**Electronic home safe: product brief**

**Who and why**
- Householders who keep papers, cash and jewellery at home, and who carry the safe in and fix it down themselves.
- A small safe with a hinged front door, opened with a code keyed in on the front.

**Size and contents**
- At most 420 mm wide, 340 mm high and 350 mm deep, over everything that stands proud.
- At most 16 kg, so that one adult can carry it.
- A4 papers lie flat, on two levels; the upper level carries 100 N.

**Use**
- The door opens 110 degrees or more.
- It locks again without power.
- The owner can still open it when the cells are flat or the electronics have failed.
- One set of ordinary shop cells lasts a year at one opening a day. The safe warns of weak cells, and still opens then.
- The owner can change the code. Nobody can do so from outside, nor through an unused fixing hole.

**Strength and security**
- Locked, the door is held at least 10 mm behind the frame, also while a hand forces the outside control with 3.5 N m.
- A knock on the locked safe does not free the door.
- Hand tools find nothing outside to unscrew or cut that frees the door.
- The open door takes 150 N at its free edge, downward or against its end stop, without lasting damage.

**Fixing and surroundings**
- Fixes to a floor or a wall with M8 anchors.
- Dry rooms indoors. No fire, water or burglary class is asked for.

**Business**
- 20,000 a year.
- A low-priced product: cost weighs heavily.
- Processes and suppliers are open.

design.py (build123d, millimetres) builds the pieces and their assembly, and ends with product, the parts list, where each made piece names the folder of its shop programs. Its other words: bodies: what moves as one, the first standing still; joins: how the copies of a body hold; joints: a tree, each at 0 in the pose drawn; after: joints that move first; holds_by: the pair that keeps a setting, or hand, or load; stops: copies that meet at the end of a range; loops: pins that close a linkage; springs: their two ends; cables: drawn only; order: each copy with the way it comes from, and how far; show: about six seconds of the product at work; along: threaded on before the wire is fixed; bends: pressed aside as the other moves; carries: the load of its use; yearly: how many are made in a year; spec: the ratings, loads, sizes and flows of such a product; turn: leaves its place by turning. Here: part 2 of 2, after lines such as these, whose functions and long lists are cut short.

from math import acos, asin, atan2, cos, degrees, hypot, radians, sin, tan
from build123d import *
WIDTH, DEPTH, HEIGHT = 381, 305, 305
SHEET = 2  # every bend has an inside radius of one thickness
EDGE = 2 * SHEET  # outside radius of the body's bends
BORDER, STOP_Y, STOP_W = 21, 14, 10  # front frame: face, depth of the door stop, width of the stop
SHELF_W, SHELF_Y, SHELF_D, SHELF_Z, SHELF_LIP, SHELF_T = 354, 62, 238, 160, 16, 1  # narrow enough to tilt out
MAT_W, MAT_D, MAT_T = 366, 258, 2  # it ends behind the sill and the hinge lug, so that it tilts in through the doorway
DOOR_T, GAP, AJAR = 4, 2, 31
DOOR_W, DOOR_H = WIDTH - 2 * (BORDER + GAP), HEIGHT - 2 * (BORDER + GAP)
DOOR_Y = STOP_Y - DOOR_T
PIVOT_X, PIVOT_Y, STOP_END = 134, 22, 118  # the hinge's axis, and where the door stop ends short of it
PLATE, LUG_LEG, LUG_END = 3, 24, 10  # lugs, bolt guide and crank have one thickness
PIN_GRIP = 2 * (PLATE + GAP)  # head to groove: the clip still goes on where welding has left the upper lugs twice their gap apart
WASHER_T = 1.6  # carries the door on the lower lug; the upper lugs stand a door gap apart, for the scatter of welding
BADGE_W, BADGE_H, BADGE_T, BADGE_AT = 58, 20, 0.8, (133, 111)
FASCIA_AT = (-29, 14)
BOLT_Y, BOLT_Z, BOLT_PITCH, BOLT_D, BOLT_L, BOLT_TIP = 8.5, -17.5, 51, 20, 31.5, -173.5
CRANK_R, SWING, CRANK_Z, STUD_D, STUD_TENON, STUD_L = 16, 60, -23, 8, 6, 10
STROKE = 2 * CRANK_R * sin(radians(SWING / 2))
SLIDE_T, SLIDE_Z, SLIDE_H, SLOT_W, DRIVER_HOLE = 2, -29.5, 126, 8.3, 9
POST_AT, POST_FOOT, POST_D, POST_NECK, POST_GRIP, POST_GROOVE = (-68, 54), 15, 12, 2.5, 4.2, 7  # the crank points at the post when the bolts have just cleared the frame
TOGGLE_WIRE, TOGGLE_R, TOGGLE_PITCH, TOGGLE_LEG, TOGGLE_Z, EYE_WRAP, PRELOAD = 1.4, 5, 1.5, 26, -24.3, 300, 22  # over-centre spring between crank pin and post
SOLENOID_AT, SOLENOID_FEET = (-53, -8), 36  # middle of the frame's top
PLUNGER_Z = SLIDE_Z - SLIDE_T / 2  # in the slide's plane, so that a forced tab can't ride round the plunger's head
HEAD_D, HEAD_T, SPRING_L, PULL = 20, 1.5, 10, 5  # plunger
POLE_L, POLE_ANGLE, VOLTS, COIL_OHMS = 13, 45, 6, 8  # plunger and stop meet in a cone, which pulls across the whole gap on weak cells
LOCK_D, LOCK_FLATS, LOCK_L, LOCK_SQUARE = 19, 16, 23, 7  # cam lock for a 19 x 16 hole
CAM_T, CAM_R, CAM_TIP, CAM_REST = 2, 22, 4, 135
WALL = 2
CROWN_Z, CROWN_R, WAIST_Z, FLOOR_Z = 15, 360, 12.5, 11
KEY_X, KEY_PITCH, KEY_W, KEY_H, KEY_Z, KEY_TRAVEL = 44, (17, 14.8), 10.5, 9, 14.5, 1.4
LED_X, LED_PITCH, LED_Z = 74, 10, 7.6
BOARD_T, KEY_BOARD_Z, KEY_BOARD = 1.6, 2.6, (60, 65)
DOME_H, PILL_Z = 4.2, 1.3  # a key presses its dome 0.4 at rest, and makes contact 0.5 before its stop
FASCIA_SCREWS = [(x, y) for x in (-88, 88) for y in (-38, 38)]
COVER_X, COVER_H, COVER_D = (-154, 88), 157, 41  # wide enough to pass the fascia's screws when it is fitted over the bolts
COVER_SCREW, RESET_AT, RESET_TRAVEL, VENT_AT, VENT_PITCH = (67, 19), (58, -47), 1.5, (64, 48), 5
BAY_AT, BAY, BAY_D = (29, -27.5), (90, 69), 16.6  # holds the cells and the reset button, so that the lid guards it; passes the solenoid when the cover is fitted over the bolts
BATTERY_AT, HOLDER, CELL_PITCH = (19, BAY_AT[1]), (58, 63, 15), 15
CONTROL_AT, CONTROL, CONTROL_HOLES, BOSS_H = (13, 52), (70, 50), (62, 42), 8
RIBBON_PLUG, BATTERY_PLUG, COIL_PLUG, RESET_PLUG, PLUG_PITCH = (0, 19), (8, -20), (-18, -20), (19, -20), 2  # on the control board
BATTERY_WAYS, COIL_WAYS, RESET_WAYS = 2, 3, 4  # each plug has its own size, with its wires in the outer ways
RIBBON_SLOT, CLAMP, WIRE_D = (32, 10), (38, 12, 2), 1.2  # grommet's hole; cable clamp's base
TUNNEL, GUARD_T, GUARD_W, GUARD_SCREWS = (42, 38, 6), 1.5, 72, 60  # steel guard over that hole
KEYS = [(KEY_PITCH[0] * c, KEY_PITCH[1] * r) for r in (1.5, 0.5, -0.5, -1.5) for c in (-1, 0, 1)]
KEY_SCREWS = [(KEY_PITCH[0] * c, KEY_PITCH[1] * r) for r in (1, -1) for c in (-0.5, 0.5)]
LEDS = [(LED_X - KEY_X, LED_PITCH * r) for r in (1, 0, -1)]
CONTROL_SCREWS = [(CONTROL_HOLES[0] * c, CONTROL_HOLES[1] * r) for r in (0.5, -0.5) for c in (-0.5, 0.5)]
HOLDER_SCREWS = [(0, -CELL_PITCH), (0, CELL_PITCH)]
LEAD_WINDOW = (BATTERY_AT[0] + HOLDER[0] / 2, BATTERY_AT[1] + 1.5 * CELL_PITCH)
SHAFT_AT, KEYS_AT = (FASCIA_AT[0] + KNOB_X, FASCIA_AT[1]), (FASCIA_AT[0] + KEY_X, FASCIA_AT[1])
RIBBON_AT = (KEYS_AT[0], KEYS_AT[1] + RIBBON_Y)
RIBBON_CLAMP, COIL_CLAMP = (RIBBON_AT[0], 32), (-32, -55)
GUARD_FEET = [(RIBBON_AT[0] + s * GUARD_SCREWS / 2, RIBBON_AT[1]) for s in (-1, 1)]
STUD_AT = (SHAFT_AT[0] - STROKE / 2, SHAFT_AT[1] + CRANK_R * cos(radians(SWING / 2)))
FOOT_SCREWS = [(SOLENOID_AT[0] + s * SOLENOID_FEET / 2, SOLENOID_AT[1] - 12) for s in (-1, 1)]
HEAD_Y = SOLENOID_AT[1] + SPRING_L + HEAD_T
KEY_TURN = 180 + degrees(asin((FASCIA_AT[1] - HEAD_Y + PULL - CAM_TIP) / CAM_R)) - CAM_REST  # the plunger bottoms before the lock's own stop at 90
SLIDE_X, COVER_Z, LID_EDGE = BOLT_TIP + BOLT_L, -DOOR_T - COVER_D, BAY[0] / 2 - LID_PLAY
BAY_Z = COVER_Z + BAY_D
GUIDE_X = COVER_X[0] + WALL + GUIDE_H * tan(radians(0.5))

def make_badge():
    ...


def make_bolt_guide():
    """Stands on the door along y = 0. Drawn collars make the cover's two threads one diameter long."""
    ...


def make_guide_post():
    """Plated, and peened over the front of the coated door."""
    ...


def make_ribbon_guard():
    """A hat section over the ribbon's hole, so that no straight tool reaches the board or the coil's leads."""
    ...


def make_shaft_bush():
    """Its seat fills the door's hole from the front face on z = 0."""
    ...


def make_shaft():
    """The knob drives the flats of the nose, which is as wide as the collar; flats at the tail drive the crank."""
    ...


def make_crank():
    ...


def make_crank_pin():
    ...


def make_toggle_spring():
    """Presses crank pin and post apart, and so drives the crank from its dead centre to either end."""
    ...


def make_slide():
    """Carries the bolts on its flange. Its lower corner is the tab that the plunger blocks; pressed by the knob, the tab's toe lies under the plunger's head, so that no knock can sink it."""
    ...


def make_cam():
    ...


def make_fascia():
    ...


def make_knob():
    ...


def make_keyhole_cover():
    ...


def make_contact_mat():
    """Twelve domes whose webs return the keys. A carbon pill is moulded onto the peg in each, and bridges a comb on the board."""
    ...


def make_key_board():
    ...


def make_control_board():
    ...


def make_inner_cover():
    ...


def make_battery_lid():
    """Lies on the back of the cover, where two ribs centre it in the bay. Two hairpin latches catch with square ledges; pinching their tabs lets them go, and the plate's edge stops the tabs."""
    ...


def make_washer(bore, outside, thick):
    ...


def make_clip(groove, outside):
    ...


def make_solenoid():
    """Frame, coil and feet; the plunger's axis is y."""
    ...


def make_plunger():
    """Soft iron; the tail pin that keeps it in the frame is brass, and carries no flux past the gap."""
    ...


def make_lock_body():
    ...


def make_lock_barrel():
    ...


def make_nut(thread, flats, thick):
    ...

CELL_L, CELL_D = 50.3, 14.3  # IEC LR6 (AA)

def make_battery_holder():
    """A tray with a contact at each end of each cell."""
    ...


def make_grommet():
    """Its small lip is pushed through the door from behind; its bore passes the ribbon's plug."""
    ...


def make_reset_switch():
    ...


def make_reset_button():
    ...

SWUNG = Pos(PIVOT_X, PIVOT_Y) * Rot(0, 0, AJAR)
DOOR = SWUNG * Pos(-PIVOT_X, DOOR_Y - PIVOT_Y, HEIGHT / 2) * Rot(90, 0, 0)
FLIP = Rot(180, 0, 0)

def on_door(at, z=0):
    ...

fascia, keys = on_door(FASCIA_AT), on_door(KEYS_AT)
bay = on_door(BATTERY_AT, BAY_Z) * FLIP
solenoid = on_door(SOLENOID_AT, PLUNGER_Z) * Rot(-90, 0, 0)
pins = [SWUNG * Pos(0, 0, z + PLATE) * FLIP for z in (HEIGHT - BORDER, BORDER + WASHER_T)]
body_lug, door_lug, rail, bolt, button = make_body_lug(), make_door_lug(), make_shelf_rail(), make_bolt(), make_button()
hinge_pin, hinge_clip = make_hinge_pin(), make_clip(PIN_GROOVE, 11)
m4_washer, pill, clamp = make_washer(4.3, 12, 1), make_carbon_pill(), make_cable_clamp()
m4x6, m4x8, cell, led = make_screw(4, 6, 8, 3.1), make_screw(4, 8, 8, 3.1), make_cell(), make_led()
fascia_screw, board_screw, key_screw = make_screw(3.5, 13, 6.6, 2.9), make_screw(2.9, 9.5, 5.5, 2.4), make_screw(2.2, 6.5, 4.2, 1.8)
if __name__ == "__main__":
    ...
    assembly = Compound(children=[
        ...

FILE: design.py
        SWUNG * Pos(0, 0, HEIGHT - BORDER - GAP - PLATE) * door_lug,  # Door lug-2
        *[place * hinge_pin for place in pins],  # Hinge pin
        *[place * Pos(0, 0, PIN_GRIP + 0.05) * Rot(0, 0, 90) * hinge_clip for place in pins],  # Hinge clip
        SWUNG * Pos(0, 0, BORDER) * make_washer(6.4, 12, WASHER_T),  # Hinge washer-1
        on_door(BADGE_AT) * make_badge(),  # Badge-1

        DOOR * Plane((GUIDE_X, BOLT_Y, -DOOR_T), (0, -1, 0), (1, 0, 0)).location * make_bolt_guide(),  # Bolt guide-1
        on_door(POST_AT, -DOOR_T) * FLIP * make_guide_post(),  # Guide post-1
        on_door(SHAFT_AT) * FLIP * make_shaft_bush(),  # Shaft bush-1
        on_door(SHAFT_AT) * make_shaft(),  # Shaft-1
        on_door(SHAFT_AT) * make_knob(),  # Knob-1
        on_door(SHAFT_AT, CRANK_Z) * Rot(0, 0, 90 + SWING / 2) * make_crank(),  # Crank-1
        on_door(STUD_AT, CRANK_Z) * make_crank_pin(),  # Crank pin-1
        DOOR * make_toggle_spring(),  # Toggle spring-1
        DOOR * make_slide(),  # Slide-1
        *[on_door((SLIDE_X, BOLT_Y + r * BOLT_PITCH), BOLT_Z) * Rot(0, 90, 0) * bolt for r in (1, 0, -1)],  # Bolt
        on_door(POST_AT, SLIDE_Z - SLIDE_T - 0.2) * FLIP * make_washer(8.4, 16, WASHER_T),  # Post washer-1
        on_door(POST_AT, SLIDE_Z - POST_GRIP - 0.05) * FLIP * make_clip(POST_GROOVE, 14),  # Post clip-1
        on_door(SOLENOID_AT) * make_solenoid(),  # Solenoid-1
        solenoid * make_plunger(),  # Plunger-1
        solenoid * make_washer(10, 11, SPRING_L),  # Plunger spring-1
        fascia * make_lock_body(),  # Lock body-1
        fascia * make_lock_barrel(),  # Lock barrel-1
        on_door(FASCIA_AT, -DOOR_T) * make_nut(LOCK_D, 22, 4),  # Lock nut-1
        on_door(FASCIA_AT, -LOCK_L) * Rot(0, 0, CAM_REST) * make_cam(),  # Cam-1
        *[on_door(at, z) * FLIP * m4_washer for at, z in ((SHAFT_AT, CRANK_Z), (FASCIA_AT, -LOCK_L - CAM_T))],  # Lever washer
        *[on_door(at, z - 1) * FLIP * m4x8 for at, z in ((SHAFT_AT, CRANK_Z), (FASCIA_AT, -LOCK_L - CAM_T))],  # Lever screw
        *[on_door(at, -DOOR_T - 1.5) * FLIP * make_washer(4.3, 9, 0.5) for at in FOOT_SCREWS],  # Lock washer
        *[on_door(at, -DOOR_T - 2) * FLIP * m4x6 for at in FOOT_SCREWS],  # Solenoid screw
        on_door(RIBBON_AT) * make_grommet(),  # Grommet-1
        *[on_door(at, -DOOR_T) * FLIP * clamp for at in (RIBBON_CLAMP, COIL_CLAMP)],  # Cable clamp
        on_door(RIBBON_AT, -DOOR_T) * FLIP * Rot(0, 0, 90) * make_ribbon_guard(),  # Ribbon guard-1
        *[on_door(at, -DOOR_T - GUARD_T) * FLIP * m4x6 for at in GUARD_FEET],  # Guard screw
        fascia * make_fascia(),  # Fascia-1
        *[fascia * Pos(*at, -DOOR_T) * FLIP * fascia_screw for at in FASCIA_SCREWS],  # Fascia screw
        on_door(FASCIA_AT, FLOOR_Z) * make_keyhole_cover(),  # Keyhole cover-1
        *[keys * Pos(*at, FLOOR_Z - WALL) * button for at in KEYS],  # Button
        on_door(KEYS_AT, KEY_BOARD_Z + BOARD_T) * make_contact_mat(),  # Contact mat-1
        *[keys * Pos(*at, KEY_BOARD_Z + BOARD_T + PILL_Z) * pill for at in KEYS],  # Carbon pill
        on_door(KEYS_AT, KEY_BOARD_Z) * make_key_board(),  # Key board-1
        keys * Pos(*LEDS[0], LED_Z) * led,  # Green LED-1
        keys * Pos(*LEDS[1], LED_Z) * led,  # Red LED-1
        keys * Pos(*LEDS[2], LED_Z) * led,  # Yellow LED-1
        *[keys * Pos(*at, KEY_BOARD_Z) * FLIP * key_screw for at in KEY_SCREWS],  # Key board screw
        DOOR * make_inner_cover(),  # Inner cover-1
        *[on_door((COVER_X[0] + 0.1, BOLT_Y + r * BOLT_PITCH), BOLT_Z) * Rot(0, -90, 0) * m4x6 for r in (0.5, -0.5)],  # Cover screw
        on_door(COVER_SCREW, -DOOR_T - WALL) * FLIP * m4x6,  # Cover screw-3
        on_door(CONTROL_AT, COVER_Z + WALL + BOSS_H) * make_control_board(),  # Control board-1
        *[on_door(CONTROL_AT, COVER_Z + WALL + BOSS_H + BOARD_T) * Pos(*at) * board_screw for at in CONTROL_SCREWS],  # Board screw
        on_door(RESET_AT, BAY_Z + WALL) * FLIP * make_reset_switch(),  # Reset switch-1
        on_door(RESET_AT, BAY_Z + WALL) * FLIP * make_reset_button(),  # Reset button-1
        on_door(RESET_AT, BAY_Z) * make_nut(7, 10, 2),  # Reset nut-1
        bay * make_battery_holder(),  # Battery holder-1
        *[bay * Pos(*at, 1.5) * board_screw for at in HOLDER_SCREWS],  # Holder screw
        *[bay * Pos(0, (k - 1.5) * CELL_PITCH, 1.5 + CELL_D / 2) * Rot(0, 90 * (-1) ** k, 0) * Pos(0, 0, -CELL_L / 2) * cell for k in range(4)],  # Cell
        on_door(BAY_AT, COVER_Z) * FLIP * Rot(0, 0, 90) * make_battery_lid(),  # Battery lid-1
    ])


def point(at, z=0):
    return list(on_door(at, z).position)


def way(x, y, z):
    """A direction on the door."""
    return list((DOOR * Pos(x, y, z)).position - DOOR.position)


def copies(name, count):
    return [f"{name}-{k + 1}" for k in range(count)]


def made(name, material, finish, **more):
    return {name: {"folder": name.lower().replace(" ", "_"), "material": material, "finish": finish, **more}}


def put(names, direction, travel=40):
    return {"put": [names] if isinstance(names, str) else names, "from": direction, "travel": travel}


def lead(diameter, finish, *stations):
    """A wire on the door through stations of (x, y), z and heading."""
    return {"d": diameter, "finish": finish, "through": [["door", point(at, z), way(*heading)] for at, z, heading in stations]}


def lane(x, run):
    """Stations at one x, from a run of y, z and heading."""
    return [((x, y), z, heading) for y, z, heading in run]


def plug(place, offset):
    """The end of a lead at a pin of the control board."""
    return (CONTROL_AT[0] + place[0] + offset * PLUG_PITCH, CONTROL_AT[1] + place[1]), COVER_Z + WALL + BOSS_H + BOARD_T, INWARD


GREY, SILVER, ZINC, MILD, STRIP, WIRE = "#b6c3d3 paint", "#b3babd paint", "zinc steel", "mild steel S235", "steel DC01", "cold-heading steel C10C"
WATTS = VOLTS**2 / COIL_OHMS
SOLENOID = f"safe solenoid {VOLTS} V {WATTS:g} W, {PULL} mm pull from 3.7 V, with a conical pole, a flat head, feet and a 0.7 N return spring"
LOCK = f"cam lock {LOCK_D} x {LOCK_L}, quarter turn"
SWITCH = "push switch, normally open, 7 mm bush"
FRONT, BACK, LEFT, RIGHT, ABOVE, BELOW = way(0, 0, 1), way(0, 0, -1), way(-1, 0, 0), way(1, 0, 0), [0, 0, 1], [0, 0, -1]
JAMB = (WIDTH / 2 - BORDER + EDGE - PIVOT_X, PIVOT_Y - EDGE)  # centre of the jamb's rounded edge, from the pivot
OPEN = 180 - degrees(asin((PIVOT_Y - DOOR_Y + EDGE) / hypot(*JAMB)) + atan2(JAMB[1], JAMB[0])) - AJAR
TILT = 6  # the slide is fed through the guide at this angle, and dropped on post and pin
BOLTS, BUTTONS, PILLS, LAMPS = copies("Bolt", 3), copies("Button", 12), copies("Carbon pill", 12), ["Green LED-1", "Red LED-1", "Yellow LED-1"]
UNLOCK = [*[{"move": {f"key {k}": depth}, "seconds": 0.1} for k in (1, 5, 9, 12) for depth in (KEY_TRAVEL, 0)],
          {"light": True, "move": {"plunger": PULL}, "seconds": 0.2}, {"move": {"knob": SWING}, "seconds": 0.5}]
POLES = ((-0.5, "red plastic"), (0.5, "black plastic"))
INWARD, OUTWARD, UPWARD, DOWNWARD = (0, 0, -1), (0, 0, 1), (0, 1, 0), (0, -1, 0)
GRIPPED_Z, LOOP_Z, LOOP_Y, LEAD_X = -DOOR_T - CLAMP[2] - WIRE_D / 2, -15, -36, LEAD_WINDOW[0] + 1.8

RIBBON_GRIP, COIL_GRIP = ([(at[1] + s * CLAMP[1] / 2, GRIPPED_Z, DOWNWARD) for s in (1, -1)] for at in (RIBBON_CLAMP, COIL_CLAMP))
RIBBON_RUN = [(RIBBON_AT[1], KEY_BOARD_Z, INWARD), (RIBBON_AT[1], -DOOR_T, INWARD), (RIBBON_AT[1] - 4, GRIPPED_Z - 1, DOWNWARD), *RIBBON_GRIP,
              (LOOP_Y + 5, GRIPPED_Z, DOWNWARD), (LOOP_Y, LOOP_Z + 4, INWARD), (LOOP_Y + 5, LOOP_Z, UPWARD), (58, LOOP_Z, UPWARD)]
COIL_LOOP = [((-24, -65), -10, (1, 0, 0)), ((30, -64), -10, (1, 0, 0)), ((38, -57), -10, UPWARD), ((30, -50), -10, (-1, 0, 0)), ((0, -50), -14, (-1, 0, 0)), ((-9, -40), -21, UPWARD), ((-9, 16), -21, UPWARD)]
CELL_RUNS = [[(LEAD_WINDOW[1] + 2, COVER_Z + 8, OUTWARD), (LEAD_WINDOW[1] + 2, BAY_Z + 4, OUTWARD)],
             [(LEAD_WINDOW[1] - 3 * CELL_PITCH, COVER_Z + 8, OUTWARD), (LEAD_WINDOW[1] - 35, BAY_Z - 2, UPWARD), (LEAD_WINDOW[1] - 5, BAY_Z - 2, UPWARD), (LEAD_WINDOW[1] - 1, BAY_Z + 4, OUTWARD)]]

product = {
    "name": "Electronic safe",
    "yearly": 20000,
    "pieces": {
        **made("Shell", MILD, GREY), **made("Floor", MILD, GREY), **made("Back", MILD, GREY), **made("Body lug", MILD, GREY),
        **made("Shelf rail", STRIP, GREY), **made("Shelf", STRIP, GREY), **made("Floor mat", "felt", "#25262b felt"),
        **made("Door", MILD, GREY), **made("Door lug", MILD, GREY), **made("Hinge pin", WIRE, ZINC), **made("Badge", "copper", "copper"),
        **made("Bolt guide", STRIP, GREY), **made("Guide post", WIRE, ZINC, set=True), **made("Shaft bush", WIRE, GREY), **made("Ribbon guard", STRIP, ZINC),
        **made("Shaft", "free-cutting steel 11SMnPb30", ZINC), **made("Crank", "structural steel S355", ZINC), **made("Crank pin", WIRE, ZINC, set=True),
        **made("Slide", STRIP, ZINC), **made("Bolt", WIRE, "chrome", set=True), **made("Cam", STRIP, ZINC), **made("Toggle spring", "spring steel", "blackened steel", flexible=True),
        **made("Fascia", "ABS", SILVER), **made("Knob", "ABS", SILVER), **made("Keyhole cover", "ABS", SILVER), **made("Button", "ABS", "black plastic"),
        **made("Contact mat", "silicone", "grey rubber"), **made("Key board", "FR4", "green plastic"), **made("Control board", "FR4", "green plastic"),
        **made("Inner cover", "ABS", "#8c0f22 plastic"), **made("Battery lid", "ABS", "#8c0f22 plastic"),
        "Hinge washer": {"bought": "ISO7089 M6"}, "Hinge clip": {"bought": "DIN6799 5"},
        "Post washer": {"bought": "ISO7089 M8"}, "Post clip": {"bought": "DIN6799 7"},
        "Lock washer": {"bought": "DIN137 M4"},
        "Carbon pill": {"bought": "conductive carbon contact pill 4 x 0.5 for keypads, under 100 ohm", "material": "silicone", "finish": "black rubber"},
        "Lever washer": {"bought": "large washer ISO 7093 M4", "material": "steel", "finish": ZINC},
        "Lever screw": {"bought": "ISO7045 M4x8"}, "Solenoid screw": {"bought": "ISO7045 M4x6"},
        "Cover screw": {"bought": "ISO7045 M4x6"}, "Guard screw": {"bought": "ISO7045 M4x6"},  # with a dry locking patch
        "Fascia screw": {"bought": "TAPPING 3.5x13"}, "Key board screw": {"bought": "TAPPING 2.2x6.5"},
        "Board screw": {"bought": "TAPPING 2.9x9.5"}, "Holder screw": {"bought": "TAPPING 2.9x9.5"},
        "Solenoid": {"bought": SOLENOID, "material": "steel", "finish": ZINC, "grams": 70},
        "Plunger": {"bought": SOLENOID, "material": "steel", "finish": ZINC, "grams": 15},
        "Plunger spring": {"bought": SOLENOID, "material": "spring steel", "finish": "steel", "grams": 0.3},
        # The lock comes with its nut and screw, which are listed apart, and with two keys, which are not drawn
        "Lock body": {"bought": LOCK, "material": "zinc", "finish": "chrome", "threads": [{"male": True, "d": LOCK_D, "pitch": 1, "from": [0, 0, -1], "to": [0, 0, 1 - LOCK_L]}]},
        "Lock barrel": {"bought": LOCK, "material": "zinc", "finish": "chrome", "threads": [{"male": False, "d": 4, "pitch": 0.7, "from": [0, 0, 0.2 - LOCK_L - CAM_T], "to": [0, 0, 8 - LOCK_L - CAM_T]}]},
        "Lock nut": {"bought": "lock nut M19 x 1", "material": "steel", "finish": ZINC, "threads": [{"male": False, "d": LOCK_D, "pitch": 1, "from": [0, 0, 0], "to": [0, 0, -4]}]},
        **{f"{colour.title()} LED": {"bought": f"{colour} LED, 3 mm, 2 V 10 mA", "material": "epoxy", "finish": f"{colour} plastic"} for colour in ("green", "red", "yellow")},
        "Reset button": {"bought": SWITCH, "material": "PA6", "finish": "red plastic"},
        "Reset switch": {"bought": SWITCH, "material": "PA6", "finish": "black plastic", "threads": [{"male": True, "d": 7, "pitch": 0.75, "from": [0, 0, 0], "to": [0, 0, 5]}]},
        "Reset nut": {"bought": "panel nut M7 x 0.75", "material": "steel", "finish": ZINC, "threads": [{"male": False, "d": 7, "pitch": 0.75, "from": [0, 0, 0], "to": [0, 0, -2]}]},
        "Battery holder": {"bought": "battery holder 4 x AA in series, 6 V, with spring contacts and leads", "material": "PP", "finish": "black plastic", "grams": 16},
        "Cell": {"bought": "CELL AA"},
        "Grommet": {"bought": "oval grommet for a 32 x 10 hole in 4 mm plate", "material": "rubber", "finish": "black rubber"},
        "Cable clamp": {"bought": "self-adhesive flat cable clamp, 38 x 12", "material": "PA6", "finish": "white plastic"},
    },
    "bodies": {
        "frame": ["Shell-1", "Hinge pin-1", "Hinge clip-1", "Hinge washer-1"],
        "door": ["Door-1", "Badge-1", "Bolt guide-1", "Guide post-1", "Post washer-1", "Post clip-1", "Shaft bush-1", "Solenoid-1", "Lock body-1", "Lock nut-1",
                 "Fascia-1", "Keyhole cover-1", "Contact mat-1", *PILLS, "Key board-1", *LAMPS, "Inner cover-1", "Control board-1", "Reset switch-1", "Reset nut-1", "Battery holder-1", "Battery lid-1",
                 "Toggle spring-1", "Grommet-1", *copies("Cable clamp", 2), "Ribbon guard-1", *copies("Guard screw", 2), *copies("Lock washer", 2),
                 *copies("Door lug", 2), "Hinge pin-2", "Hinge clip-2", *copies("Solenoid screw", 2), *copies("Fascia screw", 4),
                 *copies("Key board screw", 4), *copies("Cover screw", 3), *copies("Board screw", 4), *copies("Holder screw", 2), *copies("Cell", 4)],
        "knob": ["Knob-1", "Shaft-1", "Crank-1", "Crank pin-1", "Lever washer-1", "Lever screw-1"],
        "bolts": ["Slide-1", *BOLTS],
        "plunger": ["Plunger-1", "Plunger spring-1"],
        "reset": ["Reset button-1"],
        "override": ["Lock barrel-1", "Cam-1", "Lever washer-2", "Lever screw-2"],
        **{f"key {k + 1}": [name] for k, name in enumerate(BUTTONS)},
    },
    "joins": [
        ["Floor-1", "Shell-1", "weld"],  # MIG, both flat on the table; only the frame's mitres are ground flush
        *[["Back-1", name, "weld"] for name in ("Shell-1", "Floor-1")],  # MIG stitches from behind, and the corners filled
        *[[name, "Shell-1", "weld"] for name in copies("Body lug", 2)], ["Body lug-1", "Floor-1", "weld"],  # MIG to the side, and along the reveal
        *[[name, "Shell-1", "weld"] for name in copies("Shelf rail", 2)],  # spot welds
        *[[name, "Door-1", "weld"] for name in (*copies("Door lug", 2), "Bolt guide-1", "Shaft bush-1")],  # MIG; the guide on its inner side, between the bolts
        ["Guide post-1", "Door-1", "stake"],  # after the door is coated
        *[["Shelf-1", name, "rests"] for name in copies("Shelf rail", 2)],
        ["Floor mat-1", "Floor-1", "rests"],
        *[[name, "Door-1", "glue"] for name in ("Badge-1", *copies("Cable clamp", 2))],
        *[["Contact mat-1", name, "overmould"] for name in PILLS],
        ["Lever screw-1", "Shaft-1", "glue"], ["Lever screw-2", "Lock barrel-1", "glue"],  # thread locker
        ["Crank pin-1", "Crank-1", "stake"],
        *[[name, "Slide-1", "stake"] for name in BOLTS],
        *[[name, "Key board-1", "solder"] for name in LAMPS],
        ["Keyhole cover-1", "Fascia-1", "snap"],  # its barbs have ramps, so that a nail can prise it off
        ["Battery lid-1", "Inner cover-1", "snap"],
    ],
    "joints": [
        {"name": "door", "type": "hinge", "on": "frame", "moves": "door", "at": [PIVOT_X, PIVOT_Y, HEIGHT / 2], "axis": ABOVE, "range": [-AJAR, OPEN], "after": {"plunger": PULL, "knob": SWING}},
        # The coil or the override's cam takes the plunger down; its spring lifts it again once the slide's tab has left it.
        {"name": "plunger", "type": "slide", "on": "door", "moves": "plunger", "at": point(SOLENOID_AT, PLUNGER_Z), "axis": BELOW, "range": [0, PULL]},
        # The toggle spring holds the bolts drawn, or throws them right home, where the tab stands clear of the plunger that locks them.
        {"name": "knob", "type": "hinge", "on": "door", "moves": "knob", "at": point(SHAFT_AT), "axis": BACK, "range": [0, SWING], "after": {"plunger": PULL}, "holds_by": ["Toggle spring-1", "Crank pin-1"]},
        {"name": "bolts", "type": "slide", "on": "door", "moves": "bolts", "at": point((GUIDE_X, BOLT_Y), BOLT_Z), "axis": RIGHT, "range": [0, STROKE], "holds_by": ["Plunger-1", "Slide-1"]},
        {"name": "override", "type": "hinge", "on": "door", "moves": "override", "at": point(FASCIA_AT), "axis": FRONT, "range": [0, KEY_TURN], "after": {"plunger": PULL}},
        {"name": "reset", "type": "slide", "on": "door", "moves": "reset", "at": point(RESET_AT, BAY_Z), "axis": FRONT, "range": [0, RESET_TRAVEL]},
        *[{"name": f"key {k + 1}", "type": "slide", "on": "door", "moves": f"key {k + 1}", "at": point((KEYS_AT[0] + x, KEYS_AT[1] + y), FLOOR_Z), "axis": BACK, "range": [0, KEY_TRAVEL]} for k, (x, y) in enumerate(KEYS)],
    ],
    "loops": [{"between": ["bolts", "knob"], "type": "slot", "at": point(STUD_AT, SLIDE_Z - SLIDE_T / 2), "axis": BACK, "along": ABOVE}],
    "stops": [
        {"joint": "door", "at": -AJAR, "between": ["Door-1", "Shell-1"]},
        {"joint": "door", "at": OPEN, "between": ["Door-1", "Shell-1"]},
        *[{"joint": "knob", "at": at, "between": ["Slide-1", "Guide post-1"]} for at in (0, SWING)],
        *[{"joint": "plunger", "at": at, "between": ["Plunger-1", "Solenoid-1"]} for at in (0, PULL)],
        {"joint": "override", "at": KEY_TURN, "between": ["Cam-1", "Plunger-1"]},
        *[{"joint": f"key {k + 1}", "at": KEY_TRAVEL, "between": [name, "Key board-1"]} for k, name in enumerate(BUTTONS)],
    ],
    "springs": [{"copy": "Plunger spring-1", "from": ["door", point(SOLENOID_AT, PLUNGER_Z)], "to": ["plunger", point((SOLENOID_AT[0], HEAD_Y - HEAD_T), PLUNGER_Z)]},
                {"copy": "Toggle spring-1", "from": ["door", point(POST_AT, SLIDE_Z + POST_NECK - 0.9)], "to": ["knob", point(STUD_AT, TOGGLE_Z)]}],
    "bends": [["Contact mat-1", name] for name in BUTTONS],
    "cables": [  # ribbon and coil leads have 200 mm free beyond their clamps, so that the cover can lie beside the door; the plugs are not drawn
        *[lead(WIRE_D, "grey plastic", *lane(RIBBON_AT[0] + k * PLUG_PITCH, RIBBON_RUN), plug(RIBBON_PLUG, k)) for k in range(-5, 6)],
        *[lead(WIRE_D, colour, *lane(LEAD_X, run), ((32 + 4 * s, 16), -19, (-1, 1, 0)), plug(BATTERY_PLUG, s * (BATTERY_WAYS - 1))) for run, (s, colour) in zip(CELL_RUNS, POLES)],
        *[lead(WIRE_D, "blue plastic", ((SOLENOID_AT[0] + 4 * s, SOLENOID_AT[1] - 24), PLUNGER_Z + 9, (0, -1, 1)), ((SOLENOID_AT[0] + 10, -43 + 4 * s), -12, (1, 0, 0)), *lane(COIL_CLAMP[0] + s * PLUG_PITCH, COIL_GRIP),
               *[(at, z + 3 * s, heading) for at, z, heading in COIL_LOOP], plug(COIL_PLUG, s * (COIL_WAYS - 1))) for s, _ in POLES],
        *[lead(WIRE_D, "yellow plastic", ((RESET_AT[0] + 4 * s, RESET_AT[1]), BAY_Z + WALL + 14, OUTWARD), ((55 + 4 * s, -30), -14, UPWARD), ((54 + 4 * s, 4), -17, UPWARD),
               plug(RESET_PLUG, s * (RESET_WAYS - 1))) for s, _ in POLES],
    ],
    "order": [  # body and door are coated once their welded pieces are on, and the door is hung wide open
        {"put": ["Shell-1"]},
        put("Floor-1", [0, -1, 0], DEPTH), put(copies("Body lug", 2), [0, 1, 0], DEPTH),
        put("Shelf rail-1", [1, 0, 0]), put("Shelf rail-2", [-1, 0, 0]), put("Back-1", [0, 1, 0]),
        {"put": ["Floor mat-1"], "turn": {"at": [-MAT_W / 2, 0, SHEET + MAT_T], "axis": [0, -1, 0], "angle": 32}, "path": [[0, 0, 40], [28, 0, 0], [0, -DEPTH - 10, 0]]},
        {"put": ["Shelf-1"], "turn": {"at": [-SHELF_W / 2, 0, SHELF_Z], "axis": [0, -1, 0], "angle": 22.5}, "path": [[18, 0, 0], [0, 0, -40], [0, -DEPTH - 10, 0]]},
        {"group": "keypad", "steps": [
            {"put": ["Fascia-1"]}, put(BUTTONS, BACK), {"group": "mat", "steps": [{"put": ["Contact mat-1"]}, put(PILLS, BACK)]}, put("@mat", BACK),
            {"group": "lamps", "steps": [{"put": ["Key board-1"]}, put(LAMPS, FRONT)]}, put("@lamps", BACK),
            put(copies("Key board screw", 4), BACK), put("Knob-1", BACK)]},
        {"group": "crank", "steps": [{"put": ["Crank-1"]}, put("Crank pin-1", BACK)]},
        {"group": "slide", "steps": [{"put": ["Slide-1"]}, put(BOLTS, LEFT)]},
        {"group": "cover", "steps": [
            {"put": ["Inner cover-1"]}, put("Control board-1", FRONT), put(copies("Board screw", 4), FRONT), put(["Reset switch-1", "Reset button-1"], FRONT), put("Reset nut-1", BACK),
            put("Battery holder-1", BACK), put(copies("Holder screw", 2), BACK)]},
        {"group": "door", "steps": [
            {"put": ["Door-1"]}, put([*copies("Door lug", 2), "Shaft bush-1"], BACK), put("Bolt guide-1", BACK), put("Guide post-1", BACK),
            put(["Lock body-1", "Lock barrel-1"], FRONT), put("Lock nut-1", BACK), put("Shaft-1", FRONT), put(["Grommet-1", *copies("Cable clamp", 2)], BACK),
            put(["Cam-1", "@crank"], BACK), put(copies("Lever washer", 2), BACK), put(copies("Lever screw", 2), BACK),
            put("@keypad", FRONT), put(copies("Fascia screw", 4), BACK), put(["Ribbon guard-1", "Toggle spring-1"], BACK), put(copies("Guard screw", 2), BACK),
            {"put": ["@slide"], "turn": {"at": point((GUIDE_X + PLATE / 2, BOLT_Y), SLIDE_Z - 2 * SLIDE_T), "axis": ABOVE, "angle": TILT},
             "path": [way(27.5 * cos(radians(TILT)), 0, -27.5 * sin(radians(TILT))), way(0, 0, -50)]},
            put("Post washer-1", BACK), put("Post clip-1", LEFT, 15),
            put(["Solenoid-1", "Plunger-1", "Plunger spring-1"], BACK), put(copies("Lock washer", 2), BACK), put(copies("Solenoid screw", 2), BACK),
            {"put": ["@cover"], "path": [way(BOLT_TIP - COVER_X[0] - 3, 0, 0), way(0, 0, -60)]},
            put(copies("Cover screw", 2), LEFT), put("Cover screw-3", BACK, 60), put(copies("Cell", 4), BACK), put("Battery lid-1", BACK),
            put(["Keyhole cover-1", "Badge-1"], FRONT)]},
        put("@door", [0, -1, 0], 100),
        put("Hinge washer-1", [0, 1, 0], 20),
        *[{"put": [name], "path": [[0, 0, 13.5], [0, 20, 0], [0, 0, rise], [-2 * PIVOT_X - 10, 0, 0], [0, -220, 0]]} for name, rise in (("Hinge pin-2", 12), ("Hinge pin-1", -42))],
        put(copies("Hinge clip", 2), BACK, 15),
    ],
    "show": [  # a right code lights the green LED alone, and the coil is off again after 5 s
        *UNLOCK, {"move": {"door": -AJAR}, "seconds": 0.9}, {"move": {"knob": 0}, "seconds": 0.5}, {"light": False, "move": {"plunger": 0}, "seconds": 0.3},
        *UNLOCK, {"move": {"door": 65}, "seconds": 1.6},
    ],
    "carries": [{"on": ["Shelf-1"], "newtons": 100}],
    "spec": {"size": [WIDTH, None, HEIGHT], "grams": 13000, "volts": VOLTS, "watts": WATTS, "work": [{"drive": "knob", "by": "hand", "out": "bolts", "travel": STROKE, "newtons": 20}],
             "loads": [{"joint": "knob", "newton_metres": 3.5}, {"joint": "door", "newtons": 150}, {"on": "Door-1", "newtons": 150, "way": BELOW, "at": point((10 - DOOR_W / 2, DOOR_H / 2), -DOOR_T / 2)}]},
}
